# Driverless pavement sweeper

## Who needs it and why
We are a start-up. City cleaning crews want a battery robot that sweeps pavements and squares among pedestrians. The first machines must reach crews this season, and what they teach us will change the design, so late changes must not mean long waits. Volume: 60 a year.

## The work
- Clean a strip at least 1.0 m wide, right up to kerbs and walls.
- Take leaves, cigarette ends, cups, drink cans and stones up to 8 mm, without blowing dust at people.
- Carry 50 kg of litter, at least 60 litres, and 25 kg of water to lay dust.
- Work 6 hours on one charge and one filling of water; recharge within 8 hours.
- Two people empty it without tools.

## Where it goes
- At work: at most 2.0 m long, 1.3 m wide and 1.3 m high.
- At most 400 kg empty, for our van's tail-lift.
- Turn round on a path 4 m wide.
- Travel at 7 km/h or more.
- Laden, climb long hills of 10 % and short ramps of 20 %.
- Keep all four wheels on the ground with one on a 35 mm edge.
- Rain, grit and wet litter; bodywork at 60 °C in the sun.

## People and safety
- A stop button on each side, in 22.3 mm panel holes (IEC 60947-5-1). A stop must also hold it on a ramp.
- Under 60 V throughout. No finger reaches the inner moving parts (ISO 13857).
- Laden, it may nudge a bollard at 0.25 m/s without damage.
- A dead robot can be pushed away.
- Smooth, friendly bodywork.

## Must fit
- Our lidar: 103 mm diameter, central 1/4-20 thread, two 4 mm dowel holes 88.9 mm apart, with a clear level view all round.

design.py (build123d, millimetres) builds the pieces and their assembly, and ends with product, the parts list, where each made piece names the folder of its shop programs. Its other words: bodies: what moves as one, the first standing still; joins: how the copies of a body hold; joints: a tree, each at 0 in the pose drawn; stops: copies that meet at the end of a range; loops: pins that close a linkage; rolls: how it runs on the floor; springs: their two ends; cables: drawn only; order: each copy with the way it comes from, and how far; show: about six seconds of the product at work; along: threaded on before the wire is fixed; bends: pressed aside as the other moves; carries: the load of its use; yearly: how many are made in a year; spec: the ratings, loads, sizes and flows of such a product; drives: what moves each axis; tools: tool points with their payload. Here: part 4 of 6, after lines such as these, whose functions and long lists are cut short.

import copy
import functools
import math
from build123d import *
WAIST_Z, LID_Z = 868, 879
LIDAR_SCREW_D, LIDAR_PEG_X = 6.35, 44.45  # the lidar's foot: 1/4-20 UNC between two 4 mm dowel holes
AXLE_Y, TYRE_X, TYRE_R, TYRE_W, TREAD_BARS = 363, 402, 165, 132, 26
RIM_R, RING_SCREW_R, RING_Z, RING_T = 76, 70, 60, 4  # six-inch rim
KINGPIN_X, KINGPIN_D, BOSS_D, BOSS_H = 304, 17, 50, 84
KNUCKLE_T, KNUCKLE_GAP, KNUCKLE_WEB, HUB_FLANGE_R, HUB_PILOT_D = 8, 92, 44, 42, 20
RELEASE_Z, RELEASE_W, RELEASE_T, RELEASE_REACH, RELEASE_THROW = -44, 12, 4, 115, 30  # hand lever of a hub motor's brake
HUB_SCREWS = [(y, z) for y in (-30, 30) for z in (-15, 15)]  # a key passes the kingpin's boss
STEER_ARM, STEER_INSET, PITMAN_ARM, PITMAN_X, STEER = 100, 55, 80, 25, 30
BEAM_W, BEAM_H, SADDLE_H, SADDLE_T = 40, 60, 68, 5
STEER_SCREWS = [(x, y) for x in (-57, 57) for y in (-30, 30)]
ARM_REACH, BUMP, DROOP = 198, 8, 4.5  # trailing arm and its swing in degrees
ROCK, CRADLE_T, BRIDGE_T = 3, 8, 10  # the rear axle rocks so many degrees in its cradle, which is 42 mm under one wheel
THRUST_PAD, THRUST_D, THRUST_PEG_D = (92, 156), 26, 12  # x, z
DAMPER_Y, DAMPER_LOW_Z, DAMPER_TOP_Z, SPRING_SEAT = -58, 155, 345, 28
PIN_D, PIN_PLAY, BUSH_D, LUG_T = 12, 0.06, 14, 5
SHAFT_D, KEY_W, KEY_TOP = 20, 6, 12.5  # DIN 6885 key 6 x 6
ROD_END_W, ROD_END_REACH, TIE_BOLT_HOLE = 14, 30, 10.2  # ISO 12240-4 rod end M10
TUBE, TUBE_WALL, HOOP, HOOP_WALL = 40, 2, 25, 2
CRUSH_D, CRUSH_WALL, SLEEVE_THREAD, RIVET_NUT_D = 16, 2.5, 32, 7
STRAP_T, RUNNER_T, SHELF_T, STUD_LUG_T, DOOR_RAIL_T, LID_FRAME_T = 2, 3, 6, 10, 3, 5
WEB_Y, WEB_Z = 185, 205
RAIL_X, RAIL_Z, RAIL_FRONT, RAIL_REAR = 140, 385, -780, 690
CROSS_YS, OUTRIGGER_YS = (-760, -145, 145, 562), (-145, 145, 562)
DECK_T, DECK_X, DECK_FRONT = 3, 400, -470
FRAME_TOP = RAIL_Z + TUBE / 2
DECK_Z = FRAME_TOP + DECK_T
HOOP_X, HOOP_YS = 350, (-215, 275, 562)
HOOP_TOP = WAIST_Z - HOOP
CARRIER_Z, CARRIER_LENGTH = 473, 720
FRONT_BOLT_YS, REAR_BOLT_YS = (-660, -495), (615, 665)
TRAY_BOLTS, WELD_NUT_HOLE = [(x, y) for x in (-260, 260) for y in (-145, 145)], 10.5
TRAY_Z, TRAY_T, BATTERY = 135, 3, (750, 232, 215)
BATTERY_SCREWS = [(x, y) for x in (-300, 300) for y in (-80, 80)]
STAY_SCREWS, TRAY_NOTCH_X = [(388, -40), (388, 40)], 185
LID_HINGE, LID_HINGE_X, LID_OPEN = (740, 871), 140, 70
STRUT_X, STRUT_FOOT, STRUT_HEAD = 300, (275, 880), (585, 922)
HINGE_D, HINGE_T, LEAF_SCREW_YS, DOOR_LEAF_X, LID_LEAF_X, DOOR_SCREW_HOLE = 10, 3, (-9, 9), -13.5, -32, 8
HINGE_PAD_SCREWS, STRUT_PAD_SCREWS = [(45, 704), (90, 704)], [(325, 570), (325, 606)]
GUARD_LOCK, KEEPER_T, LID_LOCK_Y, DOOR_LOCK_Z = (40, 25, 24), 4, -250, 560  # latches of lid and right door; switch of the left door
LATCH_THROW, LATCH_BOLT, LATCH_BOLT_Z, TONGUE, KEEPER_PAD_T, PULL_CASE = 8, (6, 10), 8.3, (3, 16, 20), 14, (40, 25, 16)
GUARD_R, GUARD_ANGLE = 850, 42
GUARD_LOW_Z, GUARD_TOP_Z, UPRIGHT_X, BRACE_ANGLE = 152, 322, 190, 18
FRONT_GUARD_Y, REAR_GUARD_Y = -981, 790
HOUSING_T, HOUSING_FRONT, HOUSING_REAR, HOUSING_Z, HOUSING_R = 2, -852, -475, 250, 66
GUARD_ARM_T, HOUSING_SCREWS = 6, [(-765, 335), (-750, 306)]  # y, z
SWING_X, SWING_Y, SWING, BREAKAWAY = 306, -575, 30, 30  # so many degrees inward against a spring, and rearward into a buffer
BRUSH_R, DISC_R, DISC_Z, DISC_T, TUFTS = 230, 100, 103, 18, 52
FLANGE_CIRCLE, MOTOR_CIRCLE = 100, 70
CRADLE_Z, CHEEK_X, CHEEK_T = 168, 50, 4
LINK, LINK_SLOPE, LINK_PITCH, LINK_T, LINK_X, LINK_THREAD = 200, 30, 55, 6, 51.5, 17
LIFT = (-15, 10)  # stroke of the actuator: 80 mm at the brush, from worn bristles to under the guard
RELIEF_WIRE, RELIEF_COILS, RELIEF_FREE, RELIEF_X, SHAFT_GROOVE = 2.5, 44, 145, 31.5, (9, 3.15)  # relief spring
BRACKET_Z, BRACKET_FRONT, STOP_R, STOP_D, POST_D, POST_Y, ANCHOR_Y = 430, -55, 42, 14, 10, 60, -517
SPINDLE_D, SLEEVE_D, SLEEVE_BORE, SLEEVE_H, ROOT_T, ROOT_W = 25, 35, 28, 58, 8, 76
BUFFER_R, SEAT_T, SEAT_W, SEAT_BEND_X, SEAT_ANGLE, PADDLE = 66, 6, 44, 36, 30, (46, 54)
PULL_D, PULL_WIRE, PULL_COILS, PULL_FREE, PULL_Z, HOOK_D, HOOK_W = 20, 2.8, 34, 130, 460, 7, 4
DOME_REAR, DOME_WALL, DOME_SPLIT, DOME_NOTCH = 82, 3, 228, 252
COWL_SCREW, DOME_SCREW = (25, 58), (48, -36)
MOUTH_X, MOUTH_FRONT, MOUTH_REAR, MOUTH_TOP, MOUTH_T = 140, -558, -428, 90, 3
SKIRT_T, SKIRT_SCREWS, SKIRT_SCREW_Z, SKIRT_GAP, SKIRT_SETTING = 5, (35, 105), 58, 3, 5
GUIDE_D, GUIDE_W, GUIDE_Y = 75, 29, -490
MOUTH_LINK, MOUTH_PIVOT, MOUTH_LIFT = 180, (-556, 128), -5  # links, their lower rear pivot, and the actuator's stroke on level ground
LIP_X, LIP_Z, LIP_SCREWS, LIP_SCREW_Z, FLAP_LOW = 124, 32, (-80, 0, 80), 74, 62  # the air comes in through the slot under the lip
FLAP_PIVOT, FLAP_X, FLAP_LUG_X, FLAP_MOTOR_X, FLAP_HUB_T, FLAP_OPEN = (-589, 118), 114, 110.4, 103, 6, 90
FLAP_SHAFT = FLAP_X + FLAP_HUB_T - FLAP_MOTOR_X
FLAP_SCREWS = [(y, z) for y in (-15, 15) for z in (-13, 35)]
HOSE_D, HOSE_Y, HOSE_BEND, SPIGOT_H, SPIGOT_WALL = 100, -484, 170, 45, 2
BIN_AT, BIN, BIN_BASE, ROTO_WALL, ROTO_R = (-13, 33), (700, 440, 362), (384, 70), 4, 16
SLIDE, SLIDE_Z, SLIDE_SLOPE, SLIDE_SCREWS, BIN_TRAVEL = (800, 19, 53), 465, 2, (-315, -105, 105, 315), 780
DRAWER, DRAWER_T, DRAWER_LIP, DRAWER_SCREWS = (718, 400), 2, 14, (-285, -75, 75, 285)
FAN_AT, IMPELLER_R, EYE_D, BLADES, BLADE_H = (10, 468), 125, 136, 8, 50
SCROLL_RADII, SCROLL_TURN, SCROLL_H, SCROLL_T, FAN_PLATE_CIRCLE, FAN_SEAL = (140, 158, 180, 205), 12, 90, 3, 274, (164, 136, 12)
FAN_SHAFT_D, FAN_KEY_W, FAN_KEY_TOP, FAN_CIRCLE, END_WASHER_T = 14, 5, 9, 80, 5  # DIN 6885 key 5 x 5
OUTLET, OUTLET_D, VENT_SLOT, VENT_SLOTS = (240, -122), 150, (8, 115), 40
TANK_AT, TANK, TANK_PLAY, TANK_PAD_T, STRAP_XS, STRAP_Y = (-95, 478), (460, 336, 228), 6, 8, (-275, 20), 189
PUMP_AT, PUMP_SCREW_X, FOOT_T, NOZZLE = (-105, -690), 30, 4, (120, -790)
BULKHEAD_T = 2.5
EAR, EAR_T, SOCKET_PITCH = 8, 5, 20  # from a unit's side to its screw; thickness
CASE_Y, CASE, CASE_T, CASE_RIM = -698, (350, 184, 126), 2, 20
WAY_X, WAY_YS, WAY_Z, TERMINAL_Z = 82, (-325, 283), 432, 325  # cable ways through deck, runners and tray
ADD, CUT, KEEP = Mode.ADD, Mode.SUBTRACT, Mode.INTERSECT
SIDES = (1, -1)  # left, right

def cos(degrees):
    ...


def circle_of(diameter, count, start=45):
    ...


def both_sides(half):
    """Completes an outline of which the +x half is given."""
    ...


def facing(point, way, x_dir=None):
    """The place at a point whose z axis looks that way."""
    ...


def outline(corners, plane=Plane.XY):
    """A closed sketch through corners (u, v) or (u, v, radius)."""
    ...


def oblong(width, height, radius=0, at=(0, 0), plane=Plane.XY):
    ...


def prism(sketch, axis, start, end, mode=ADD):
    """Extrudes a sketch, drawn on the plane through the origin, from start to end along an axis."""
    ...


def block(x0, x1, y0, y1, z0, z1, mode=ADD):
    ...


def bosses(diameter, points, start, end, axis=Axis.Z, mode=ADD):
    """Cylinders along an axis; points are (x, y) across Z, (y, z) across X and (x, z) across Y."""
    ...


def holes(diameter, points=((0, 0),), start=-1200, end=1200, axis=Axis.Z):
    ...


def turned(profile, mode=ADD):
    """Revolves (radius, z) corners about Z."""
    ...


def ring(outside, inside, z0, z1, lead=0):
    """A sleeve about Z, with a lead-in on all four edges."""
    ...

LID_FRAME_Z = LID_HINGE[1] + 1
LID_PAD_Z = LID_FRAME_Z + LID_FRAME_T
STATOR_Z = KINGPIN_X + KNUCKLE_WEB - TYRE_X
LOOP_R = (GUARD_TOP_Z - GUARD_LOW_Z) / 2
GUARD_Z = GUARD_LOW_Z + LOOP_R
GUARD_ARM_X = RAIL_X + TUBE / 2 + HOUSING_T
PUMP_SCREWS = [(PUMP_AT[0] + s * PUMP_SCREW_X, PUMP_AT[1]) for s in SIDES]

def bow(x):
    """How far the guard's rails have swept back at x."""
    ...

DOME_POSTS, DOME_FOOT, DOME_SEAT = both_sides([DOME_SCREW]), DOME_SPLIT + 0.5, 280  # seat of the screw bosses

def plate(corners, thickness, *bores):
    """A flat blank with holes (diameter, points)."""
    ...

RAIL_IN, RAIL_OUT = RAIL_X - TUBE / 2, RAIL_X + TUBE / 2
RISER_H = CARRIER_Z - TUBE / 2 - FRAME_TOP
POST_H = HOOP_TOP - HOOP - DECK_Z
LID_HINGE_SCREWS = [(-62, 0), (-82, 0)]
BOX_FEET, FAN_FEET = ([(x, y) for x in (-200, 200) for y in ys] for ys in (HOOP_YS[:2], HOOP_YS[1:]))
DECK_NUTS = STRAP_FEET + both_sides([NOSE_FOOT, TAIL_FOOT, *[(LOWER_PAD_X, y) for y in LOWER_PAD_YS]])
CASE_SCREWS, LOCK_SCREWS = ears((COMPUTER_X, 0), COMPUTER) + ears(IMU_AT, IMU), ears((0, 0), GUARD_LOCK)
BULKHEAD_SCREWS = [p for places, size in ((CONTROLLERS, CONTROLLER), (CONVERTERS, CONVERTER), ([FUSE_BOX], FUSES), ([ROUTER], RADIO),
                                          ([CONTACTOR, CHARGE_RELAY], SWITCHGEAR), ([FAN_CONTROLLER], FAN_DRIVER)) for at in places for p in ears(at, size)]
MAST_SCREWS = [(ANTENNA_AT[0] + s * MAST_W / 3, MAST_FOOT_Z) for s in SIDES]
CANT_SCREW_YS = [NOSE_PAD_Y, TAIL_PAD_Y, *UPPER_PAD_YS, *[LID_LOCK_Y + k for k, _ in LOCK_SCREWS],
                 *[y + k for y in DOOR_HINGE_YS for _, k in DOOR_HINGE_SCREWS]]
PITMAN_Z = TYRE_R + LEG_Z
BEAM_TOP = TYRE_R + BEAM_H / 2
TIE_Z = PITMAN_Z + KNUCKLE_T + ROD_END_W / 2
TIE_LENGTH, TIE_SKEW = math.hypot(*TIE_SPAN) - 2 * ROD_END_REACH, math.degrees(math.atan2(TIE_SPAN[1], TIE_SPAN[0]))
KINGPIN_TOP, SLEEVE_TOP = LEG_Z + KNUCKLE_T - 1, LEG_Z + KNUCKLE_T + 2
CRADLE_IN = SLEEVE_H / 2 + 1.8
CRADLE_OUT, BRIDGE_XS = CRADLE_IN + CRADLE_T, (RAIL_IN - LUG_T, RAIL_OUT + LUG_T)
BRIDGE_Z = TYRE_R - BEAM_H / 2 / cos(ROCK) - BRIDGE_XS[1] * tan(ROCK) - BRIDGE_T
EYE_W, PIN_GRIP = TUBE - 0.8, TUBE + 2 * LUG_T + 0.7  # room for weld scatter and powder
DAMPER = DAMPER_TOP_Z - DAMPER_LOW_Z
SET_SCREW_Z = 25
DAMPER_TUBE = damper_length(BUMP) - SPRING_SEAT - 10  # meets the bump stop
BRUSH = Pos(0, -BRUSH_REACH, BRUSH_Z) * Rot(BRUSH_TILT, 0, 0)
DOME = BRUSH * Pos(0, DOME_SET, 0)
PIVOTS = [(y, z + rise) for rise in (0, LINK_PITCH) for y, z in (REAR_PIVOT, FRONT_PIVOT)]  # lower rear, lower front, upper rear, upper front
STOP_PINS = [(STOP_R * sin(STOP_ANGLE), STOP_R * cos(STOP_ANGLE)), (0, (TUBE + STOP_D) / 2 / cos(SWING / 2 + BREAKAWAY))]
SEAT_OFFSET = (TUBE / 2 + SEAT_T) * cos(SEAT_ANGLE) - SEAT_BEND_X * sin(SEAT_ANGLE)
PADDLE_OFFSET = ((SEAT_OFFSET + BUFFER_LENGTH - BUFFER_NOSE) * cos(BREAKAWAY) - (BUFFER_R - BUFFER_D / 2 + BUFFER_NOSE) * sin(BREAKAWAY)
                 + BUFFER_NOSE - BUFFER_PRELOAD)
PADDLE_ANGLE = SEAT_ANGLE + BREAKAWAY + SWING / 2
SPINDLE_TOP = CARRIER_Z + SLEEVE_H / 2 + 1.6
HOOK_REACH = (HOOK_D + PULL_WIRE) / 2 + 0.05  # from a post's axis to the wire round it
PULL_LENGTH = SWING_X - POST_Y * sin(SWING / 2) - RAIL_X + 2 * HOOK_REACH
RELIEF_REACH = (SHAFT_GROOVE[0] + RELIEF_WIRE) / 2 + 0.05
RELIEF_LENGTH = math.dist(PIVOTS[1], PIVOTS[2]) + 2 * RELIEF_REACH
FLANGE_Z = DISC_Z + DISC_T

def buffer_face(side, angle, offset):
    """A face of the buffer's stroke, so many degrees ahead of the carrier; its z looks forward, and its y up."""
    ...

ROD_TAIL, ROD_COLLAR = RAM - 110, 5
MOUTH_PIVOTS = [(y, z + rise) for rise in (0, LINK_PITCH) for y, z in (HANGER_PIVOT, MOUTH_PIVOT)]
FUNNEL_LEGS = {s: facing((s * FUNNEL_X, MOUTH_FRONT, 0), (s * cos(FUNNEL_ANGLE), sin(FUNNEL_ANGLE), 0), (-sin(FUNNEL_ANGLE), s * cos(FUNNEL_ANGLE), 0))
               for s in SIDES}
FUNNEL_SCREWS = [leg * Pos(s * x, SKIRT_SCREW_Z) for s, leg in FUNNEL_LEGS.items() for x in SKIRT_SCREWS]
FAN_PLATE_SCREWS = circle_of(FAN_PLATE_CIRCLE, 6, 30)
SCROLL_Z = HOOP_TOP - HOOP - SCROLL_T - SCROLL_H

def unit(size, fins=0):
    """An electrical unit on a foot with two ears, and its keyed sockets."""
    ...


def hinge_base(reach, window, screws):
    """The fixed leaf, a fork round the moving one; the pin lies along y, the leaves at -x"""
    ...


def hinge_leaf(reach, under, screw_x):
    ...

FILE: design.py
def make_door_switch():
    return unit(GUARD_LOCK)


def make_guard_lock():
    """A slam latch: its spring shoots the bolt, and only its motor or the release cable draws it."""
    (width, height), z, mouth = LATCH_BOLT, LATCH_BOLT_Z, LATCH_THROW / 2
    with BuildPart() as case:
        add(unit(GUARD_LOCK))
        block(-mouth, mouth, -TONGUE[1] / 2 - 2, TONGUE[1] / 2 + 2, 2, GUARD_LOCK[2], CUT)
        block(0, LATCH_THROW, -width / 2 - 0.05, width / 2 + 0.05, z - 0.05, z + height + 0.05, CUT)
        block(LATCH_THROW, 2 * LATCH_THROW + 2, -width, width, z - 0.05, z + height + 0.05, CUT)
    return case.part


def make_latch_bolt():
    (width, height), z, tip = LATCH_BOLT, LATCH_BOLT_Z, 0.2 - LATCH_THROW / 2
    with BuildPart() as bolt:
        prism(outline([(tip, z), (LATCH_THROW, z), (LATCH_THROW, z + height), (-tip, z + height), (tip, z + 1)], Plane.XZ), Axis.Y, -width / 2, width / 2)
        block(LATCH_THROW, LATCH_THROW + 2, 0.05 - width, width - 0.05, z, z + height)
    return bolt.part


STRIKER_LENGTH = GUARD_LOCK[0] + 4 * EAR


def make_latch_striker():
    thick, wide, long = TONGUE
    with BuildPart() as striker:
        prism(oblong(STRIKER_LENGTH, GUARD_LOCK[1], 3), Axis.Z, 0, KEEPER_T)
        prism(outline(both_sides([(wide / 2, -long, 3), (wide / 2, 0)]), Plane.YZ), Axis.X, -thick / 2, thick / 2)
        block(-thick, thick, 3 - wide / 2, wide / 2 - 3, 4 - long, -4, CUT)
        holes(3.9, LOCK_SCREWS)
    return striker.part


def make_release_case():
    with BuildPart() as case:
        add(unit(PULL_CASE))
        holes(12.1, start=2, end=LATCH_THROW + 4)
        holes(8.1, start=2)
    return case.part


def make_release_knob():
    """Behind the left door's key lock; its three cables draw the latches' bolts when there is no power."""
    z = PULL_CASE[2] + 11
    with BuildPart() as knob:
        turned([(0, 2), (6, 2), (6, 4), (4, 4), (4, z), (14, z, 2), (14, z + 5, 2), (0, z + 5)])
    return knob.part


def make_magnet_keeper():
    with BuildPart() as keeper:
        prism(oblong(*GUARD_LOCK[:2], 3), Axis.Z, 0, KEEPER_T)
    return keeper.part


def make_lid_frame():
    """Joins both hinges and both struts, so that the struts' force doesn't pass through the skin."""
    x, y = STRUT_X + 34, STRUT_HEAD[0] - 25
    return plate(both_sides([(160, 686, 30), (STRUT_X + 5, y + 42, 10), (STRUT_X + 5, y, 4), (x, y, 4), (x, 626, 20), (190, 720, 40)]), LID_FRAME_T,
                 (4, both_sides([(LID_HINGE_X + k, LID_HINGE[0] + LID_LEAF_X) for k in LEAF_SCREW_YS])), (3.9, both_sides(HINGE_PAD_SCREWS + STRUT_PAD_SCREWS)))


def make_lid_lug():
    y, z = STRUT_HEAD
    return plate([(y - 20, LID_PAD_Z), (y + 35, LID_PAD_Z), (y + 8, z + 11, 9), (y - 10, z + 11, 9)], STUD_LUG_T, (6, [STRUT_HEAD]))


def make_lid_hinge():
    return hinge_base(92, 49, LID_HINGE_SCREWS)


def make_lid_hinge_leaf():
    return hinge_leaf(44, HINGE_T + LID_HINGE[1] - LID_FRAME_Z, LID_LEAF_X)


def strut_length(opening):
    head = (Vector(STRUT_HEAD) - Vector(LID_HINGE)).rotate(Axis.Z, -opening) + Vector(LID_HINGE)
    return (head - Vector(STRUT_FOOT)).length


STRUT, STRUT_STROKE = strut_length(0), strut_length(LID_OPEN) - strut_length(0)


def strut_eye(z):
    bosses(18, [(0, z)], -4.8, 4.8, Axis.X)
    holes(8.1, [(0, z)], axis=Axis.X)


def make_gas_strut():
    with BuildPart() as tube:
        turned([(0, 6), (4, 6), (4, 22), (9, 24), (9, 250), (4.05, 250), (4.05, 242), (7.05, 242), (7.05, 30), (0, 30)])
        strut_eye(0)
    return tube.part


def make_gas_strut_rod():
    piston = 242 - STRUT_STROKE
    with BuildPart() as rod:
        turned([(0, piston - 10), (7, piston - 10), (7, piston), (4, piston), (4, STRUT - 6), (0, STRUT - 6)])
        strut_eye(STRUT)
    return rod.part


def make_lock_barrel():
    with BuildPart() as barrel:
        turned([(6.55, -8), (9.5, -8), (9.5, 0.41), (12, 0.41), (11, 3), (6.55, 3)])
    return barrel.part


KEY_EYE = (-7, 24)  # y, z


def make_lock_key():
    """The plug, and the key with its black bow."""
    with BuildPart() as plug:
        turned([(0, -8.1), (6.5, -8.1), (6.5, 3.1), (8, 3.1), (8, 6), (0, 6)])
        prism(oblong(26, 26, 9, (0, 18), Plane.YZ), Axis.X, -4, 4)
        holes(4.6, [KEY_EYE], axis=Axis.X)
    return plug.part


def make_spare_key():
    y, z = KEY_EYE
    with BuildPart() as key:
        with Locations((0, y - 7, z)):
            Torus(7, 0.8)
        prism(oblong(24, 20, 8, (y - 22, z), Plane.YZ), Axis.X, -3, 3)
    return key.part


def make_lock_cam():
    with BuildPart() as cam:
        prism(oblong(52, 16, 7, (-18, 0)), Axis.Z, -10.1, -8.1)
    return cam.part


# ---------------------------------------------------------------- standard parts
HEADS = {"ISO4762": {3: (5.5, 3), 5: (8.5, 5), 6: (10, 6), LIDAR_SCREW_D: (9.5, 6.35), 8: (13, 8)},
         "ISO7380": {3: (5.7, 1.65), 4: (7.6, 2.2), 5: (9.5, 2.75), 6: (10.5, 3.3)}, "TAPPING": {3.5: (6.6, 2.9)}}
FLATS = {5: 8, 6: 10, 8: 13, 10: 16, 16: 24}


def hexagon(flats, z0, z1, mode=ADD):
    prism(outline(circle_of(flats / cos(30), 6, 0)), Axis.Z, z0, z1, mode)


def make_screw(standard, d, length):
    with BuildPart() as screw:
        turned([(0, -length), (d / 2 - 0.5, -length), (d / 2, 0.5 - length), (d / 2, 0), (0, 0)])
        if standard in HEADS:
            width, height = HEADS[standard][d]
            crown = [(width / 2, height, d / 10)] if standard == "ISO4762" else [(width / 2, height / 4), (d * 0.6, height, height)]
            turned([(0, 0), (width / 2, 0), *crown, (0, height)])
            hexagon(d * (0.8 if standard == "ISO4762" else 0.62), height * 0.4, height, CUT)
        elif standard == "ISO4026":
            hexagon(d / 2, -3, 0, CUT)
        else:
            hexagon(FLATS[d], 0, d if standard == "DIN6921" else 0.65 * d)
        if standard == "DIN6921":
            bosses(14.2, [(0, 0)], 0, 1.5)
    return screw.part


def make_flanged_screw():
    """Its flange bridges a pad's slot."""
    with BuildPart() as screw:
        add(make_screw("ISO7380", 5, 16))
        bosses(11.8, [(0, 0)], 0, 1)
    return screw.part

def make_shoulder_screw():
    with BuildPart() as screw:
        turned([(0, -11), (3, -11), (3, -2.6), (2.3, -2.6), (2.3, 0), (3.99, 0), (3.99, 10), (6.5, 10), (6.5, 15.5, 0.6), (0, 15.5)])
        hexagon(4, 12, 15.5, CUT)
    return screw.part


def make_nut(d, height, collar=0):
    with BuildPart() as nut:
        hexagon(FLATS[d], 0, height)
        if collar:
            bosses(FLATS[d] * 0.92, [(0, 0)], height, height + collar)
        holes(d)
    return nut.part


def make_weld_nut():
    """DIN 929 M8; its pilot centres it in the sheet."""
    with BuildPart() as nut:
        hexagon(14, 0, 5.6)
        bosses(WELD_NUT_HOLE - 0.1, [(0, 0)], -0.9, 0)
        holes(8)
    return nut.part


def make_panel_nut():
    with BuildPart() as nut:
        ring(29, 22, 0, 6)
        holes(3, circle_of(30, 8))
    return nut.part


def make_wing_nut():
    with BuildPart() as nut:
        turned([(0, 0), (6, 0), (5, 7.8), (0, 7.8)])
        prism(outline(both_sides([(4, 2), (15, 9, 2), (15, 15.6, 2), (9, 15.6, 2), (4, 7)]), Plane.XZ), Axis.Y, -1.2, 1.2)
        holes(6)
    return nut.part


def make_rivet_nut_m5():
    with BuildPart() as nut:
        ring(RIVET_NUT_D, 5, -11, 0)
    return nut.part


def make_clinch_stud():
    with BuildPart() as stud:
        bosses(6, [(0, 0)], 0, 110)
    return stud.part


def make_washer(outside, bore, thickness):
    with BuildPart() as washer:
        ring(outside, bore, 0, thickness)
    return washer.part


def make_e_clip():
    with BuildPart() as clip:
        ring(18.5, 9, 0, 1.1)
        block(0, 10, -3.8, 3.8, 0, 1.1, CUT)
    return clip.part


def make_bush(bore, outside, length, flange, thickness):
    with BuildPart() as bush:
        turned([(bore / 2, thickness - length), (outside / 2 - 0.3, thickness - length), (outside / 2, thickness - length + 0.8), (outside / 2, 0),
                (flange / 2, 0), (flange / 2, thickness), (bore / 2, thickness)])
    return bush.part


# ---------------------------------------------------------------- putting it together
PLACES, BODIES, JOINS = {}, {"frame": []}, []
JOINTS, LOOPS, STOPS, DRIVES, SPRINGS, WHEELS, BENDS = [], [], [], [], [], [], []
HERE, FLIP = Location(), Rot(180, 0, 0)
ACROSS, FORWARD = Plane.YZ.location, Plane.XZ.location  # for what is drawn as (y, z) and as (x, z)
ABOVE, BELOW, FRONT, REAR, LEFT = (0, 0, 1), (0, 0, -1), (0, -1, 0), (0, 1, 0), (1, 0, 0)
HAND = {1: "left", -1: "right"}


class Bench:
    """A group that is built step by step; places and ways are given in its own frame."""

    def __init__(self, name, at=HERE, body="frame"):
        self.name, self.at, self.body, self.steps = name, at, body, []

    def place(self, piece, places=HERE, body=None, **joins):
        names = []
        for place in places if isinstance(places, list) else [places]:
            PLACES.setdefault(piece, []).append(self.at * place)
            names.append(f"{piece}-{len(PLACES[piece])}")
        BODIES.setdefault(body or self.body, []).extend(names)
        JOINS.extend([name, other, how] for how, others in joins.items() for other in others for name in names)
        return names

    def put(self, piece, places=HERE, way=None, travel=40, body=None, **joins):
        """Copies come from a way, or along their own z; a dictionary gives the step's own words."""
        names, steps = self.place(piece, places, body, **joins), {}
        for name, place in zip(names, PLACES[piece][-len(names):]):
            move = way if isinstance(way, dict) else {"from": heading(self.at if way else place, way or ABOVE), "travel": travel}
            steps.setdefault(str(move), {"put": [], **move})["put"].append(name)
        self.steps.extend(steps.values())
        return names

    def also(self, piece, places=HERE, body=None, **joins):
        """A further part of the bought unit of the last step."""
        names = self.place(piece, places, body, **joins)
        self.steps[-1]["put"].extend(names)
        return names

    def take(self, group, way, travel=0):
        move = way if isinstance(way, dict) else {"from": heading(self.at, way), "travel": travel}
        self.steps += [{"group": group.name, "steps": group.steps}, {"put": ["@" + group.name], **move}]


def point(frame, *at):
    return [round(v, 3) + 0 for v in (frame * Pos(*at)).position]


def heading(frame, way, digits=5):
    return [round(v, digits) + 0 for v in (frame * Pos(*way)).position - frame.position]


def turn(side):
    return Rot(0, 0, 90 - 90 * side)


def upright(x, thickness, side):
    """A plate drawn as (y, z), from x outward on that side."""
    return Pos(x if side > 0 else -x - thickness, 0, 0) * ACROSS


def spots(points, z=0, frame=HERE, then=HERE):
    return [frame * Pos(x, y, z) * then for x, y in points]


def joint(name, on, frame, at, axis, kind="hinge", moves=None, **more):
    JOINTS.append({"name": name, "type": kind, "on": on, "moves": moves or name, "at": point(frame, *at), "axis": heading(frame, axis, 12), **more})


def loop(first, second, frame, at, axis):
    LOOPS.append({"between": [first, second], "at": point(frame, *at), "axis": heading(frame, axis, 12)})


def drive(name, parts, rated, peak, speed, brake=False):
    DRIVES.append({"joint": name, "by": parts, "rated": rated, "peak": peak, "speed": speed, "brake": brake})


AXLES = {"front": Pos(0, -AXLE_Y, 0), "rear": Pos(0, AXLE_Y, 0) * turn(-1)}
ARMS = {side: Pos(side * SWING_X, SWING_Y, 0) * Rot(0, 0, side * SWING / 2) for side in SIDES}
SCROLL = Pos(*FAN_AT, SCROLL_Z) * Rot(0, 0, SCROLL_TURN)
FAN = SCROLL * Pos(0, 0, -SCROLL_T)
SLIDES = Pos(0, BIN_AT[1], SLIDE_Z) * Rot(0, SLIDE_SLOPE, 0)
SLIDE_RAILS = [SLIDES * turn(side) * Pos(0, DRAWER[1] / 2 + SLIDE[1], SLIDE[2] / 2) * FORWARD for side in SIDES]  # rear, front
LID_LOCKS = {side: Pos(side * HOOP_X, LID_LOCK_Y, WAIST_Z) * Rot(0, 0, side * 90) for side in SIDES}
DOOR_LOCKS = {side: facing((side * (HOOP_X + HOOP / 2), HOOP_YS[1], DOOR_LOCK_Z), (side, 0, 0), (0, 0, -side)) for side in SIDES}
LATCH_RELEASE = Pos(0, HOOP_YS[0] - HOOP_YS[1], 0) * DOOR_LOCKS[1]
BULKHEAD = Pos(0, HOOP_YS[0] - HOOP / 2 - BULKHEAD_T, 0) * FORWARD
CASE_AT = Pos(0, CASE_Y, FRAME_TOP + SHELF_T)


def forks(side):
    return [upright(x, LUG_T, side) for x in (RAIL_IN - LUG_T, RAIL_OUT)]


def weld_frame(robot):
    rails = robot.put("Frame rail", Pos(RAIL_X, 0, RAIL_Z))
    members = robot.put("Cross member", spots([(0, y) for y in CROSS_YS], RAIL_Z), weld=rails)
    rails += robot.put("Frame rail", Pos(-RAIL_X, 0, RAIL_Z), weld=members)
    risers, outriggers = [], []
    for side, rail in zip(SIDES, rails):
        outriggers += robot.put("Outrigger", spots([(0, y) for y in OUTRIGGER_YS], RAIL_Z, then=turn(side)), weld=[rail])
        risers += robot.put("Carrier riser", Pos(side * RAIL_X, SWING_Y, FRAME_TOP + RISER_H / 2), weld=[rail])
        robot.put("Threaded sleeve", [Pos(side * RAIL_X, y, RAIL_Z) * turn(side) * ACROSS for y in FRONT_BOLT_YS + REAR_BOLT_YS], travel=50, weld=[rail])
        for outrigger, (x, y) in zip(outriggers[-3:], TRAY_BOLTS[2:]):
            robot.put("Crush tube", Pos(side * x, y, RAIL_Z), travel=50, weld=[outrigger])
        robot.put("Spring anchor", Pos(side * RAIL_X, ANCHOR_Y, PULL_Z), weld=[rail])
        for axle, s in zip(AXLES.values(), (side, -side)):
            robot.put("Damper hanger", [axle * fork for fork in forks(s)], BELOW, weld=[rail])
            hangers = robot.put("Arm hanger", [axle * fork for fork in forks(s)], BELOW, weld=[rail])
            robot.put("Hanger web", axle * Pos(s * RAIL_X, WEB_Y, 0) * FORWARD, heading(axle, REAR), 50, weld=[rail, *hangers])
    carrier = robot.put("Brush carrier", Pos(0, SWING_Y, CARRIER_Z), weld=risers)
    middles = spots(both_sides([(SWING_X, SWING_Y)]), CARRIER_Z)
    sleeves = robot.put("Swing sleeve", middles, travel=60, weld=carrier)
    robot.put("Buffer seat", [middle * Rot(0, 90 - 90 * side, 0) for side, middle in zip(SIDES, middles)], FRONT, weld=carrier)
    robot.put("Case shelf", Pos(0, CASE_Y, FRAME_TOP), weld=rails)
    deck = robot.put("Deck", Pos(0, 0, FRAME_TOP), weld=rails + members[1:] + outriggers)
    robot.put("Weld nut M8", spots(TRAY_BOLTS, DECK_Z), weld=deck)
    tracks = [Pos(0, rail.position.Y + web, DECK_Z) for rail, web in zip(SLIDE_RAILS, (RUNNER_T, 0))]
    runners = robot.put("Bin runner", tracks, weld=deck)
    buttresses = [Pos(TANK_AT[0] - side * (TANK[0] / 2 + TANK_PLAY), TANK_AT[1] - 100, DECK_Z) * turn(side) for side in SIDES]
    angles = robot.put("Stop angle", buttresses, weld=deck)
    bars, nuts = [], [(spots(DECK_NUTS, DECK_Z), deck)]
    nuts += [(spots([(k, 0) for k in SLIDE_SCREWS], 0, rail), [runner]) for rail, runner in zip(SLIDE_RAILS, runners)]
    for y in HOOP_YS:
        kinds = ["Lock post" if y == HOOP_YS[1] or (side, y) == (1, HOOP_YS[0]) else "Hoop post" for side in SIDES]
        posts = [robot.put(kind, Pos(side * HOOP_X, y, DECK_Z + POST_H / 2) * turn(side), weld=deck)[0] for side, kind in zip(SIDES, kinds)]
        bars += robot.put("Hoop bar", Pos(0, y, HOOP_TOP - HOOP / 2), weld=posts)
        for feet, z, way in ((BOX_FEET, HOOP_TOP, HERE), (FAN_FEET, HOOP_TOP - HOOP, FLIP)):
            nuts.append((spots([foot for foot in feet if foot[1] == y], z, then=way), bars[-1:]))
        if y == HOOP_YS[1]:
            nuts += [(spots(LOCK_SCREWS, 0, DOOR_LOCKS[side]), [post]) for side, post in zip(SIDES, posts)]
        if y == HOOP_YS[0]:
            bulkhead = robot.put("Bulkhead", BULKHEAD * Pos(0, 0, -BULKHEAD_T), weld=posts + bars)
            nuts += [(spots(BULKHEAD_SCREWS + MAST_SCREWS, 0, BULKHEAD), bulkhead), (spots(LOCK_SCREWS, 0, LATCH_RELEASE), posts[:1])]
    for side in SIDES:
        for piece, x, ys, on in (("Cant rail", HOOP_X, CANT_SCREW_YS, bars),
                                 ("Hinge stub", LID_HINGE_X, [LID_HINGE[0] + y for y, _ in LID_HINGE_SCREWS], bars[2:])):
            tube = robot.put(piece, Pos(side * x, 0, HOOP_TOP + HOOP / 2), weld=on)
            nuts.append((spots([(side * x, y) for y in ys], WAIST_Z), tube))
    robot.put("Strut lug", [upright(STRUT_X + 5, STUD_LUG_T, side) for side in SIDES], ABOVE, weld=bars[1:2])

    # After welding and coating
    for places, sheet in nuts:
        robot.put("Rivet nut M5", places, travel=15, crimp=sheet)
    for side, middle, sleeve in zip(SIDES, middles, sleeves):
        robot.put("Swing bush", [middle * end * Pos(0, 0, SLEEVE_H / 2) for end in (HERE, FLIP)], press=[sleeve])
        seat = middle * buffer_face(side, SEAT_ANGLE, SEAT_OFFSET)
        robot.put("Buffer stud", seat, travel=20)
        robot.also("Swing buffer", seat)
        robot.put("Lock nut M8", seat * Pos(0, 0, -SEAT_T) * FLIP, travel=14)
    robot.put("Deck grommet", spots(both_sides([(WAY_X, y) for y in WAY_YS]), FRAME_TOP), travel=15, snap=deck)
    for track, runner in zip(tracks, runners):
        robot.put("Runner grommet", spots(both_sides([(WAY_X, 0)]), WAY_Z - DECK_Z, track, FORWARD), travel=15, snap=[runner])
    for buttress, angle in zip(buttresses, angles):
        robot.put("Tank pad", buttress * Pos(0, 0, 60) * ACROSS, glue=[angle])


def fit_pin(bench, side, y, z, spacers=False, body=None):
    """A headed pin through a fork, from outside, with its E-clip."""
    if spacers:
        bench.put("Damper spacer", [Pos(side * RAIL_X, y, z) * ACROSS * end for end in (HERE, FLIP)], FRONT, body=body)
    head = facing((side * (RAIL_OUT + LUG_T), y, z), (-side, 0, 0), ABOVE)
    pin = bench.put("Pivot pin", head, (side, 0, 0), 58, body)
    bench.put("E-clip", head * Pos(0, 0, PIN_GRIP + 0.02), BELOW, 20, body, snap=pin)


def build_wheel(name, corner, knuckle_piece, knuckle_at):
    at = corner * Pos(TYRE_X - KINGPIN_X, 0, 0) * ACROSS
    wheel = Bench(f"{name} wheel unit", at, f"{name} wheel")
    stator = wheel.put("Hub motor stator", body=f"{name} knuckle")
    rotor = wheel.also("Hub motor rotor")
    tyre = wheel.also("Tyre")
    lever = wheel.also("Brake release", Rot(0, 0, -RELEASE_THROW / 2), f"{name} brake release")
    wheel.put("Trim ring", Pos(0, 0, RING_Z))
    wheel.put("Button screw M4x12", spots(circle_of(2 * RING_SCREW_R, 6, 15), RING_Z + RING_T))
    wheel.put(knuckle_piece, at.inverse() * knuckle_at, BELOW, body=f"{name} knuckle")
    wheel.put("Patch screw M8x20", spots(HUB_SCREWS, STATOR_Z - KNUCKLE_T, then=FLIP), body=f"{name} knuckle")
    joint(f"{name} wheel", f"{name} knuckle", HERE, at.position, LEFT)
    joint(f"{name} brake release", f"{name} knuckle", at, (0, 0, RELEASE_Z), ABOVE, range=[0, RELEASE_THROW], holds_by=lever + stator)
    STOPS.extend({"joint": f"{name} brake release", "at": angle, "between": lever + stator} for angle in (0, RELEASE_THROW))
    drive(f"{name} wheel", stator + rotor, 25, 60, 775, brake=True)
    WHEELS.append([f"{name} wheel", *tyre])
    return wheel


def weld_arms(bench, arm_piece, lug_piece, inner, outer):
    """Trailing arms and damper lugs, and then the arms' bushes."""
    eyes, sleeves = [Pos(side * RAIL_X, ARM_REACH, TYRE_R) * ACROSS for side in SIDES], []
    for side, eye in zip(SIDES, eyes):
        sleeves += bench.put("Arm sleeve", eye, weld=bench.put(arm_piece, Pos(side * RAIL_X, 0, TYRE_R), REAR, weld=inner))
        bench.put(lug_piece, forks(side), FRONT, weld=outer)
    for eye, sleeve in zip(eyes, sleeves):
        bench.put("Pivot bush", [eye * face * Pos(0, 0, EYE_W / 2 - 1) for face in (HERE, FLIP)], travel=12, press=[sleeve])


def fit_cradle(axle, beam, body):
    """The rear axle rocks on a pin through its middle, so that all four wheels bear on twisted ground."""
    middle = Pos(0, 0, TYRE_R) * FORWARD
    sleeve = axle.put("Axle sleeve", middle, travel=60, weld=beam)
    axle.put("Axle bush", [middle * end * Pos(0, 0, SLEEVE_H / 2) for end in (HERE, FLIP)], press=sleeve)
    cradle = Bench("rear cradle", axle.at, body)
    inner = cradle.put("Inner cheek", Pos(0, CRADLE_OUT, 0) * FORWARD)
    bridges = cradle.put("Cradle bridge", spots(both_sides([(RAIL_X, 0)]), BRIDGE_Z), FRONT, weld=inner)
    outer = cradle.put("Outer cheek", Pos(0, -CRADLE_IN, 0) * FORWARD, weld=bridges)
    weld_arms(cradle, "Rear trailing arm", "Rear damper lug", inner, outer)
    for side, cheek in zip(SIDES, inner + outer):
        cradle.put("Thrust pad", spots(both_sides([THRUST_PAD]), -CRADLE_IN, turn(side) * FORWARD, FLIP), (0, -side, 0), 12, press=[cheek])
    axle.take(cradle, BELOW, 80)
    axle.put("Axle pin", middle, REAR, 110, body)
    axle.put("Washer M16", middle * Pos(0, 0, CRADLE_OUT), body=body)
    axle.put("Lock nut M16", middle * Pos(0, 0, CRADLE_OUT + 3), body=body)
    joint("rear roll", body, axle.at, middle.position, REAR, moves=axle.body, range=[-ROCK, ROCK], holds_by="load")
    STOPS.extend({"joint": "rear roll", "at": side * ROCK, "between": [*beam, bridge]} for side, bridge in zip(SIDES, bridges))


def fit_axle(robot, end):
    at, body, pitman = AXLES[end], f"{end} axle", f"{end} pitman"
    axle, sprung = Bench(f"{end} axle unit", at, body), body if end == "front" else "rear cradle"
    joint(f"{end} suspension", "frame", at, (0, ARM_REACH, TYRE_R), (-1, 0, 0), moves=sprung, range=[-DROOP, BUMP])
    beam = axle.put("Axle beam" if end == "front" else "Rear axle beam", Pos(0, 0, TYRE_R))
    axle.put("Steering saddle", Pos(0, 0, BEAM_TOP), weld=beam)
    centres = spots(both_sides([(KINGPIN_X, 0)]), TYRE_R)
    corners = [(side, centre, axle.put("Kingpin boss", centre, (side, 0, 0), weld=beam)) for side, centre in zip(SIDES, centres)]
    if end == "front":
        weld_arms(axle, "Trailing arm", "Damper lug", beam, beam)
    else:
        fit_cradle(axle, beam, sprung)
    joint(f"{end} steering", body, at, (0, 0, PITMAN_Z), ABOVE, moves=pitman, range=[-STEER, STEER])
    for side, centre, boss in corners:
        name = f"{end} {HAND[side if end == 'front' else -side]}"
        joint(f"{name} knuckle", body, at, centre.position, ABOVE)
        for seat in (centre, centre * FLIP):
            axle.put("Bearing cup", seat, press=boss)
            axle.also("Bearing cone", seat, f"{name} knuckle")
            axle.put("Kingpin seal", seat, press=boss)
        axle.put("Kingpin spacer", centre * FLIP, body=f"{name} knuckle")
        axle.take(build_wheel(name, at * centre * turn(side), f"{HAND[side].title()} knuckle", at * centre), (side, 0, 0), 120)
        axle.put("Kingpin sleeve", centre, body=f"{name} knuckle")
        axle.put("Kingpin", centre, BELOW, 140, f"{name} knuckle")
        axle.put("Washer M16", centre * Pos(0, 0, SLEEVE_TOP), travel=28, body=f"{name} knuckle")
        axle.put("Lock nut M16", centre * Pos(0, 0, SLEEVE_TOP + 3), travel=24, body=f"{name} knuckle")

    keyed, motor = Pos(0, 0, PITMAN_Z) * Rot(0, 0, 90), Pos(0, 0, BEAM_TOP + SADDLE_H)
    lever = Bench(f"{end} pitman lever", at, pitman)
    lever.put("Pitman hub", keyed, weld=lever.put("Pitman arm", Pos(0, 0, PITMAN_Z)))
    axle.take(lever, REAR, 90)
    drive(f"{end} steering", axle.put("Steering motor", motor, travel=60) + axle.also("Steering shaft", motor * Rot(0, 0, 90), pitman), 60, 100, 30)
    axle.put("Cap screw M8x25", spots(STEER_SCREWS, 10, motor))
    axle.put("Lock nut M8", spots(STEER_SCREWS, -SADDLE_T, motor, FLIP), travel=14)
    axle.put("Set screw M5x8", keyed * facing((KEY_TOP + 8, 0, SET_SCREW_Z), LEFT), travel=14, body=pitman)
    for side in SIDES:
        name = f"{end} {HAND[side if end == 'front' else -side]}"
        inner, outer = (Pos(side * x, y, TIE_Z) * Rot(0, 0, side * TIE_SKEW) * turn(s)
                        for x, y, s in ((PITMAN_X, PITMAN_ARM, side), (KINGPIN_X - STEER_INSET, STEER_ARM, -side)))
        rod = Bench(f"{name} track rod", at, f"{name} tie rod")
        rod.put("Tie rod", inner * Pos(ROD_END_REACH, 0, 0))
        for eye, on in ((inner, pitman), (outer, f"{name} knuckle")):
            rod.put("Jam nut M10", eye * facing((ROD_END_REACH, 0, 0), (-1, 0, 0)))
            rod.put("Rod end", eye, heading(eye, (-1, 0, 0)))
            rod.also("Rod end ball", eye, on)
        axle.take(rod, REAR, 50)
        for eye, on in ((inner, pitman), (outer, f"{name} knuckle")):
            axle.put("Bolt M10x35", eye * Pos(0, 0, PITMAN_Z - TIE_Z) * FLIP, body=on)
            axle.put("Lock nut M10", eye * Pos(0, 0, ROD_END_W / 2), travel=15, body=on)
        joint(f"{name} tie rod", pitman, at, inner.position, ABOVE)
        loop(f"{name} tie rod", f"{name} knuckle", at, outer.position, ABOVE)

        foot = Pos(side * RAIL_X, DAMPER_Y, DAMPER_LOW_Z)
        damper = axle.put("Damper body", foot, body=f"{name} damper") + axle.also("Damper rod", foot, f"{name} damper rod")
        spring = axle.put("Road spring", foot * Pos(0, 0, SPRING_SEAT), travel=DAMPER, body=f"{name} damper")
        axle.put("Spring retainer", foot, FRONT, body=f"{name} damper rod")
        SPRINGS.append({"copy": spring[0], "from": [f"{name} damper", point(at * foot, 0, 0, SPRING_SEAT)],
                        "to": [f"{name} damper rod", point(at * foot, 0, 0, DAMPER - SPRING_SEAT)]})
        fit_pin(axle, side, DAMPER_Y, DAMPER_LOW_Z, spacers=True, body=sprung)
        joint(f"{name} damper", sprung, at, foot.position, LEFT)
        joint(f"{name} damper rod", f"{name} damper", at * foot, (0, 0, DAMPER_TUBE), ABOVE, "slide")
        loop(f"{name} damper rod", "frame", at * foot, (0, 0, DAMPER), LEFT)
    STOPS.extend({"joint": f"{end} suspension", "at": angle, "between": damper} for angle in (-DROOP, BUMP))

    robot.take(axle, BELOW, 260)
    pins = Bench("pins", at)
    for side in SIDES:
        fit_pin(pins, side, ARM_REACH, TYRE_R)
        fit_pin(pins, side, DAMPER_Y, DAMPER_TOP_Z, spacers=True)
    robot.steps += pins.steps


def fit_bushes(bench, pivots, cheeks):
    for cheek, end in zip(cheeks, (HERE, FLIP)):
        bench.put("Pivot bush", [Pos(0, *pivot) * ACROSS * end * Pos(0, 0, CHEEK_X) for pivot in pivots], travel=12, press=[cheek])


def fit_lift(bench, name, load, way, pivots, link_piece, foot=0, stroke=0, relief=None):
    """Hangs a group on four links, with an actuator across them that lifts it and otherwise lets it float.

    The pivots are lower fixed, lower moving, upper fixed, upper moving; the actuator's case stands on the first or the last,
    and a relief spring is hooked between the other two.
    """
    ram, nut, rod = (f"{name} {part}" for part in ("actuator", "actuator nut", "actuator rod"))
    levels, shafts, head = (f"{name} lower links", f"{name} upper links"), [Pos(0, *pivot) * ACROSS for pivot in pivots], 3 - foot
    diagonal = actuator_at(pivots, foot)
    case = bench.put("Lift actuator", diagonal, heading(diagonal, ABOVE) if head else BELOW, 120, ram)
    pusher, plunger = (bench.also(piece, diagonal * Pos(0, 0, stroke), body) for piece, body in (("Lift nut", nut), ("Lift rod", rod)))
    for k in (2, 3, 1, 0) if relief else (0, 2, 3, 1):
        if k == 3:
            bench.take(load, way, 80)
        if k == 0 and relief:
            SPRINGS.append({"copy": bench.put("Relief spring", relief, REAR, 220)[0], "from": [levels[0], point(bench.at * relief, 0, 0, 0)],
                            "to": [levels[1], point(bench.at * relief, 0, 0, RELIEF_LENGTH)]})
        if k in (0, 3):
            bench.put("Eye spacer", [shafts[k], shafts[k] * FLIP], ABOVE if k else tuple(-Vector(way)), body=levels[k // 2])
        bench.put("Link shaft", shafts[k], travel=112, body=levels[k // 2])
    for level, fixed, moving in zip(levels, pivots[::2], pivots[1::2]):
        middle, span = (Vector(fixed) + Vector(moving)) / 2, Vector(fixed) - Vector(moving)
        for s in SIDES:
            bench.put(link_piece, upright(LINK_X, LINK_T, s) * facing(middle, ABOVE, span), (s, 0, 0), 12, level)
        bench.put("Flange bolt M6x12", [Pos(0, *pivot) * ACROSS * end * Pos(0, 0, LINK_X + LINK_T) for pivot in (fixed, moving) for end in (HERE, FLIP)], body=level)
    for body, on, k in ((levels[0], bench.body, 0), (levels[1], bench.body, 2), (load.body, levels[0], 1), (ram, levels[foot // 2], foot)):
        joint(body, on, bench.at, shafts[k].position, LEFT)
    loop(levels[1], load.body, bench.at, shafts[3].position, LEFT)
    loop(rod, levels[head // 2], bench.at, shafts[head].position, LEFT)
    along, (back, out) = bench.at * diagonal, (end - stroke for end in LIFT)
    joint(f"{name} lift", ram, along, (0, 0, ROD_TAIL), ABOVE, "slide", nut, range=[back, out])
    joint(f"{name} float", nut, along, (0, 0, ROD_TAIL), ABOVE, "slide", rod, range=[0, out - back], after={f"{name} lift": back}, holds_by="load")
    STOPS.extend({"joint": f"{name} float", "at": at, "between": plunger + other} for at, other in ((0, pusher), (out - back, case)))
    drive(f"{name} lift", case + pusher, 1000, 1000, 6, brake=True)  # it has no brake of its own: its screw locks itself


def actuator_at(pivots, foot):
    """The motor lies under an actuator that stands on the fixed pivot, and over one that stands on the moving pivot."""
    return facing((0, *pivots[foot]), Vector(0, *pivots[3 - foot]) - Vector(0, *pivots[foot]), (-1 if foot else 1, 0, 0))


def fit_brush(robot, side):
    at, hand = ARMS[side], HAND[side]
    bracket, cradle, brush = (f"{hand} {n}" for n in ("swing bracket", "cradle", "brush"))
    head = Bench(f"{hand} brush head", at, cradle)
    fit_bushes(head, PIVOTS[1::2], 2 * head.put("Motor cradle", BRUSH))
    drive(brush, head.put("Brush motor", BRUSH, travel=160) + head.also("Brush shaft", BRUSH, brush), 5.5, 11, 900)
    head.put("Button screw M6x12", spots(circle_of(MOTOR_CIRCLE, 4), CRADLE_Z, BRUSH, FLIP))

    arm = Bench(f"{hand} brush arm", at, bracket)
    cheeks = arm.put("Swing bracket")
    root = arm.put("Root plate", Pos(0, 0, BRACKET_Z + ROOT_T * (side < 0)) * Rot(0, 90 - 90 * side, 0), ABOVE, weld=cheeks)
    arm.put("Swing spindle", Pos(0, 0, BRACKET_Z), weld=cheeks + root)
    stops = arm.put("Stop pin", spots([(side * x, y) for x, y in STOP_PINS], BRACKET_Z), weld=root)
    arm.put("Spring post", Pos(0, POST_Y, PULL_Z), weld=root)
    paddle = arm.put("Buffer paddle", Pos(0, 0, BRACKET_Z + ROOT_T) * buffer_face(side, PADDLE_ANGLE, PADDLE_OFFSET), ABOVE, weld=root)
    fit_bushes(arm, PIVOTS[::2], 2 * cheeks)
    low, high = (Vector(side * RELIEF_X, *pivot) for pivot in PIVOTS[1:3])
    relief = facing(low, high - low, (high - low).cross(Vector(LEFT))) * Pos(0, 0, -RELIEF_REACH)
    fit_lift(arm, hand, head, FRONT, PIVOTS, "Parallel link", relief=relief)
    arm.put("Brush cowl", DOME, heading(BRUSH, BELOW), 150, cradle)
    arm.put("Button screw M4x8", spots(both_sides([COWL_SCREW]), CRADLE_Z - DOME_WALL, DOME, FLIP), body=cradle)
    arm.put("Brush dome", DOME, travel=160, body=cradle)
    arm.put("Tapping screw 3.5x19", spots(DOME_POSTS, DOME_SEAT - 6, DOME, FLIP), travel=120, body=cradle)
    arm.put("Brush flange", BRUSH, heading(BRUSH, BELOW), 50, brush)
    arm.put("Brush end washer", BRUSH * Pos(0, 0, FLANGE_Z - 4) * FLIP, body=brush)
    arm.put("Patch screw M8x20", BRUSH * Pos(0, 0, FLANGE_Z - 4 - END_WASHER_T) * FLIP, body=brush)
    arm.put("Brush disc", BRUSH, heading(BRUSH, BELOW), body=brush)
    arm.also("Bristles", BRUSH, brush)
    for piece, z in (("Large washer M8", DISC_Z), ("Cap screw M8x30", DISC_Z - 2)):
        arm.put(piece, spots(circle_of(FLANGE_CIRCLE, 4), z, BRUSH, FLIP), body=brush)

    robot.take(arm, {"path": [[0, 0, -110], [0, -25, -90]]})
    robot.put("Washer M16", at * Pos(0, 0, SPINDLE_TOP), body=bracket)
    robot.put("Lock nut M16", at * Pos(0, 0, SPINDLE_TOP + 3), body=bracket)
    hook = facing((side * (RAIL_X - HOOK_REACH), ANCHOR_Y, PULL_Z), (side, 0, 0), REAR)
    SPRINGS.append({"copy": robot.put("Swing spring", hook, ABOVE)[0], "from": ["frame", point(hook, 0, 0, 0)], "to": [bracket, point(hook, 0, 0, PULL_LENGTH)]})
    joint(f"{hand} swing", "frame", at, (0, 0, CARRIER_Z), (0, 0, -side), moves=bracket, range=[-BREAKAWAY, SWING])
    STOPS.extend({"joint": f"{hand} swing", "at": angle, "between": [pin, "Brush carrier-1"]} for angle, pin in zip((SWING, -BREAKAWAY), stops))
    BENDS.append([f"Swing buffer-{SIDES.index(side) + 1}", *paddle])
    joint(brush, cradle, at * BRUSH, (0, 0, CRADLE_Z), (0, 0, -side))


def build_guard(name, bow_at, arm_piece, arm_x):
    guard = Bench(name)
    ends = [bow_at * Pos(0, GUARD_R, 0) * Rot(0, 0, side * GUARD_ANGLE / 2) * Pos(0, -GUARD_R, GUARD_LOW_Z) for side in SIDES]
    low = guard.put("Guard rail", ends[1])
    struts = guard.put("Guard upright", [bow_at * Pos(side * UPRIGHT_X, bow(UPRIGHT_X), GUARD_Z)
                                         * Rot(0, 0, side * math.degrees(math.asin(UPRIGHT_X / GUARD_R))) for side in SIDES], weld=low)
    rails = low + guard.put("Guard rail", Pos(0, 0, 2 * LOOP_R) * ends[1], weld=struts)
    for side, end in zip(SIDES, ends):
        guard.put("Guard loop", end * turn(side) * Rot(90, 0, 0), heading(end, (side, 0, 0)), weld=rails)
    return guard, struts, guard.put(arm_piece, [upright(arm_x, GUARD_ARM_T, side) for side in SIDES], heading(bow_at, REAR), weld=rails)


def bolt_to_rails(robot, ys, outside):
    for side in SIDES:
        robot.put("Bolt M10x35", [facing((side * outside, y, RAIL_Z), (side, 0, 0), REAR) for y in ys])


def bolt_motor(bench, feet, z, sheet):
    """Screws up through a sheet and the foot of a motor that shakes, into lock nuts."""
    bench.put("Button screw M5x16", spots(feet, z - sheet, then=FLIP), travel=20)
    bench.put("Lock nut M5", spots(feet, z + FOOT_T), travel=12)


def build_mouth():
    mouth = Bench("suction mouth", body="mouth")
    hood = mouth.put("Mouth")
    mouth.put("Mouth funnel", way=BELOW, travel=70, weld=hood)
    mouth.put("Mouth spigot", Pos(0, HOSE_Y, MOUTH_TOP), weld=hood)
    hangers = mouth.put("Mouth hanger", [upright(CHEEK_X - CHEEK_T, CHEEK_T, side) for side in SIDES], ABOVE, weld=hood)
    mouth.put("Flap motor lug", upright(FLAP_MOTOR_X, MOUTH_T, 1), ABOVE, weld=hood)
    mouth.put("Flap idle lug", upright(FLAP_LUG_X - STUD_LUG_T, STUD_LUG_T, -1), ABOVE, weld=hood)
    fit_bushes(mouth, MOUTH_PIVOTS[1::2], hangers)
    mouth.put("Side skirt", way=BELOW, travel=80)
    mouth.put("Side clamp strip", [leg * Pos(s * sum(SKIRT_SCREWS) / 2, SKIRT_SCREW_Z, MOUTH_T + SKIRT_T) for s, leg in FUNNEL_LEGS.items()], BELOW, 70)
    mouth.put("Button screw M5x20", [screw * FLIP for screw in FUNNEL_SCREWS], travel=24)
    mouth.put("Lock nut M5", [screw * Pos(0, 0, MOUTH_T + SKIRT_T + STRAP_T) for screw in FUNNEL_SCREWS], travel=12)
    for side, hand in HAND.items():
        hub = facing((side * MOUTH_X, GUIDE_Y, GUIDE_D / 2), (side, 0, 0), REAR)
        mouth.put("Guide wheel hub", hub)
        WHEELS.append([f"{hand} guide wheel", *mouth.also("Guide wheel", hub, f"{hand} guide wheel")])
        mouth.put("Cap screw M8x45", hub * Pos(0, 0, GUIDE_W), travel=50)
        mouth.put("Lock nut M8", hub * Pos(0, 0, -MOUTH_T) * FLIP, travel=15)
    fit_flap(mouth)
    return mouth


def fit_flap(bench):
    flap, face = Bench("front flap", body="flap"), Pos(0, MOUTH_FRONT, 0) * FORWARD
    flap.put("Flap hub", Pos(FLAP_X, *FLAP_PIVOT) * ACROSS, weld=flap.put("Mouth flap"))
    flap.put("Cross skirt", face, REAR)
    flap.put("Cross clamp strip", face * Pos(0, LIP_SCREW_Z, -STRAP_T), REAR)
    screws = [(x, LIP_SCREW_Z) for x in LIP_SCREWS]
    flap.put("Button screw M5x20", spots(screws, SKIRT_T + MOUTH_T, face))
    flap.put("Lock nut M5", spots(screws, -STRAP_T, face, FLIP))
    bench.take(flap, FRONT, 60)
    gearbox = Pos(FLAP_MOTOR_X, *FLAP_PIVOT) * ACROSS
    motor = bench.put("Flap motor", gearbox, {"path": [[-FLAP_SHAFT - 0.3, 0, 0], [0, 0, 90]]})
    drive("flap", motor + bench.also("Flap shaft", gearbox, "flap"), 3.5, 7, 60)
    bench.put("Button screw M4x8", spots(FLAP_SCREWS, MOUTH_T, gearbox))
    bench.put("Flap spacer", facing((-FLAP_X, *FLAP_PIVOT), (-1, 0, 0)))
    bench.put("Shoulder screw", facing((-FLAP_LUG_X, *FLAP_PIVOT), (-1, 0, 0)))
    joint("flap", "mouth", HERE, (0, *FLAP_PIVOT), (-1, 0, 0), range=[0, FLAP_OPEN])

def fit_underside(robot):
    guard, struts, arms = build_guard("front guard", Pos(0, FRONT_GUARD_Y, 0), "Front guard arm", GUARD_ARM_X)
    middle, slant = Pos(0, FRONT_GUARD_Y + bow(UPRIGHT_X), GUARD_Z), Rot(0, 90 + BRACE_ANGLE, 0)
    whole = guard.put("Guard brace", middle * slant, FRONT, 60, weld=struts)
    for strut, swing in zip(struts, (0, 180)):
        guard.put("Guard half brace", middle * Rot(0, swing, 0) * FLIP * slant, FRONT, 60, weld=[strut, *whole])
    housing = Bench("central housing")
    floor = housing.put("Housing floor", Pos(0, 0, HOUSING_Z))
    band = housing.put("Housing band", weld=floor)
    walls = housing.put("Central housing", weld=band)
    fit_bushes(housing, MOUTH_PIVOTS[::2], housing.put("Link hanger", [upright(CHEEK_X - CHEEK_T, CHEEK_T, side) for side in SIDES], BELOW, weld=floor))
    nuts = [facing((side * GUARD_ARM_X, y, z), (side, 0, 0)) for side in SIDES for y, z in HOUSING_SCREWS]
    housing.put("Rivet nut M5", nuts, travel=15, crimp=walls)
    guard.take(housing, ABOVE, 290)
    guard.put("Button screw M5x16", [nut * Pos(0, 0, GUARD_ARM_T) for nut in nuts])
    guard.put("Water pump", Pos(*PUMP_AT, HOUSING_Z), travel=160)
    bolt_motor(guard, PUMP_SCREWS, HOUSING_Z, DECK_T)
    guard.put("Spray nozzle", spots(both_sides([NOZZLE]), HOUSING_Z - DECK_T), BELOW)
    guard.put("Jam nut M8", spots(both_sides([NOZZLE]), HOUSING_Z))
    fit_lift(guard, "mouth", build_mouth(), REAR, MOUTH_PIVOTS, "Mouth link", foot=3, stroke=MOUTH_LIFT)
    for side, hand in HAND.items():
        joint(f"{hand} guide wheel", "mouth", HERE, (side * (MOUTH_X + GUIDE_W / 2), GUIDE_Y, GUIDE_D / 2), LEFT)
    robot.take(guard, BELOW, 60)
    bolt_to_rails(robot, FRONT_BOLT_YS, GUARD_ARM_X + GUARD_ARM_T)
    robot.take(build_guard("rear guard", Pos(0, REAR_GUARD_Y, 0) * turn(-1), "Rear guard arm", RAIL_OUT)[0], BELOW, 60)
    bolt_to_rails(robot, REAR_BOLT_YS, RAIL_OUT + GUARD_ARM_T)


def fit_battery(robot):
    """Last of all, on a lift table, with the robot on ramps; it comes out the same way."""
    pack = Bench("battery pack")
    rear = pack.put("Tray half")
    pack.put("Tray half", turn(-1), FRONT, weld=rear)
    pack.put("Battery", Pos(0, 0, TRAY_Z + TRAY_T), travel=240)
    pack.put("Cap screw M8x16", spots(BATTERY_SCREWS, TRAY_Z, then=FLIP))
    robot.take(pack, BELOW, 240)
    robot.put("Bolt M8x55", spots(TRAY_BOLTS, FRAME_TOP - TUBE - TRAY_T, then=FLIP), travel=60)
    robot.put("Button screw M5x16", spots(both_sides(STAY_SCREWS), TRAY_Z, then=FLIP))


def fit_fan(robot):
    fan, roof = Bench("fan unit", SCROLL), Pos(0, 0, SCROLL_H)
    floor = fan.put("Scroll floor", Pos(0, 0, -SCROLL_T))
    top = fan.put("Scroll top", roof * Rot(0, 0, -SCROLL_TURN), weld=fan.put("Scroll wall", weld=floor))
    fan.put("Inlet ring", roof, BELOW, 100, weld=top)
    spigot = fan.put("Outlet spigot", Pos(*OUTLET, -SCROLL_T) * FLIP, weld=floor)
    fan.put("Rivet nut M5", spots(FAN_PLATE_SCREWS, -SCROLL_T, then=FLIP), crimp=floor)
    rotor = Bench("fan drive", FAN)
    rotor.put("Fan plate")
    drive("fan", rotor.put("Fan motor", way=BELOW) + rotor.also("Fan shaft", body="fan"), 2.4, 6, 36000)
    rotor.put("Button screw M6x12", spots(circle_of(FAN_CIRCLE, 4)))
    rotor.put("Fan wheel", body="fan")
    rotor.put("Fan end washer", Pos(0, 0, 30), travel=60, body="fan")
    rotor.put("Patch screw M6x16", Pos(0, 0, 30 + END_WASHER_T), travel=60, body="fan")
    fan.take(rotor, BELOW, 90)
    fan.put("Button screw M5x16", spots(FAN_PLATE_SCREWS, -2 * SCROLL_T, then=FLIP))
    # Silencer and hoses are pushed on by hand, and it is their clips that hold them
    silencer = fan.put("Silencer", Pos(*OUTLET, DECK_Z - SCROLL_Z), BELOW, 50, press=spigot)
    fan.put("Silencer clamp", Pos(*OUTLET, -30) * Rot(0, 0, 90), {"in_place": "opened"}, clamp=silencer)
    robot.take(fan, {"path": [[0, 90, 0], [-30, 0, 0], [0, 420, 0]]})
    robot.put("Button screw M5x12", spots(FAN_FEET, SCROLL_Z + SCROLL_H, then=FLIP), {"path": [[0, 0, -130], [0, -25, 0], [-620, 0, 0]]})
    robot.put("Fan seal", SCROLL * roof, glue=top)
    joint("fan", "frame", FAN, (0, 0, 0), ABOVE)
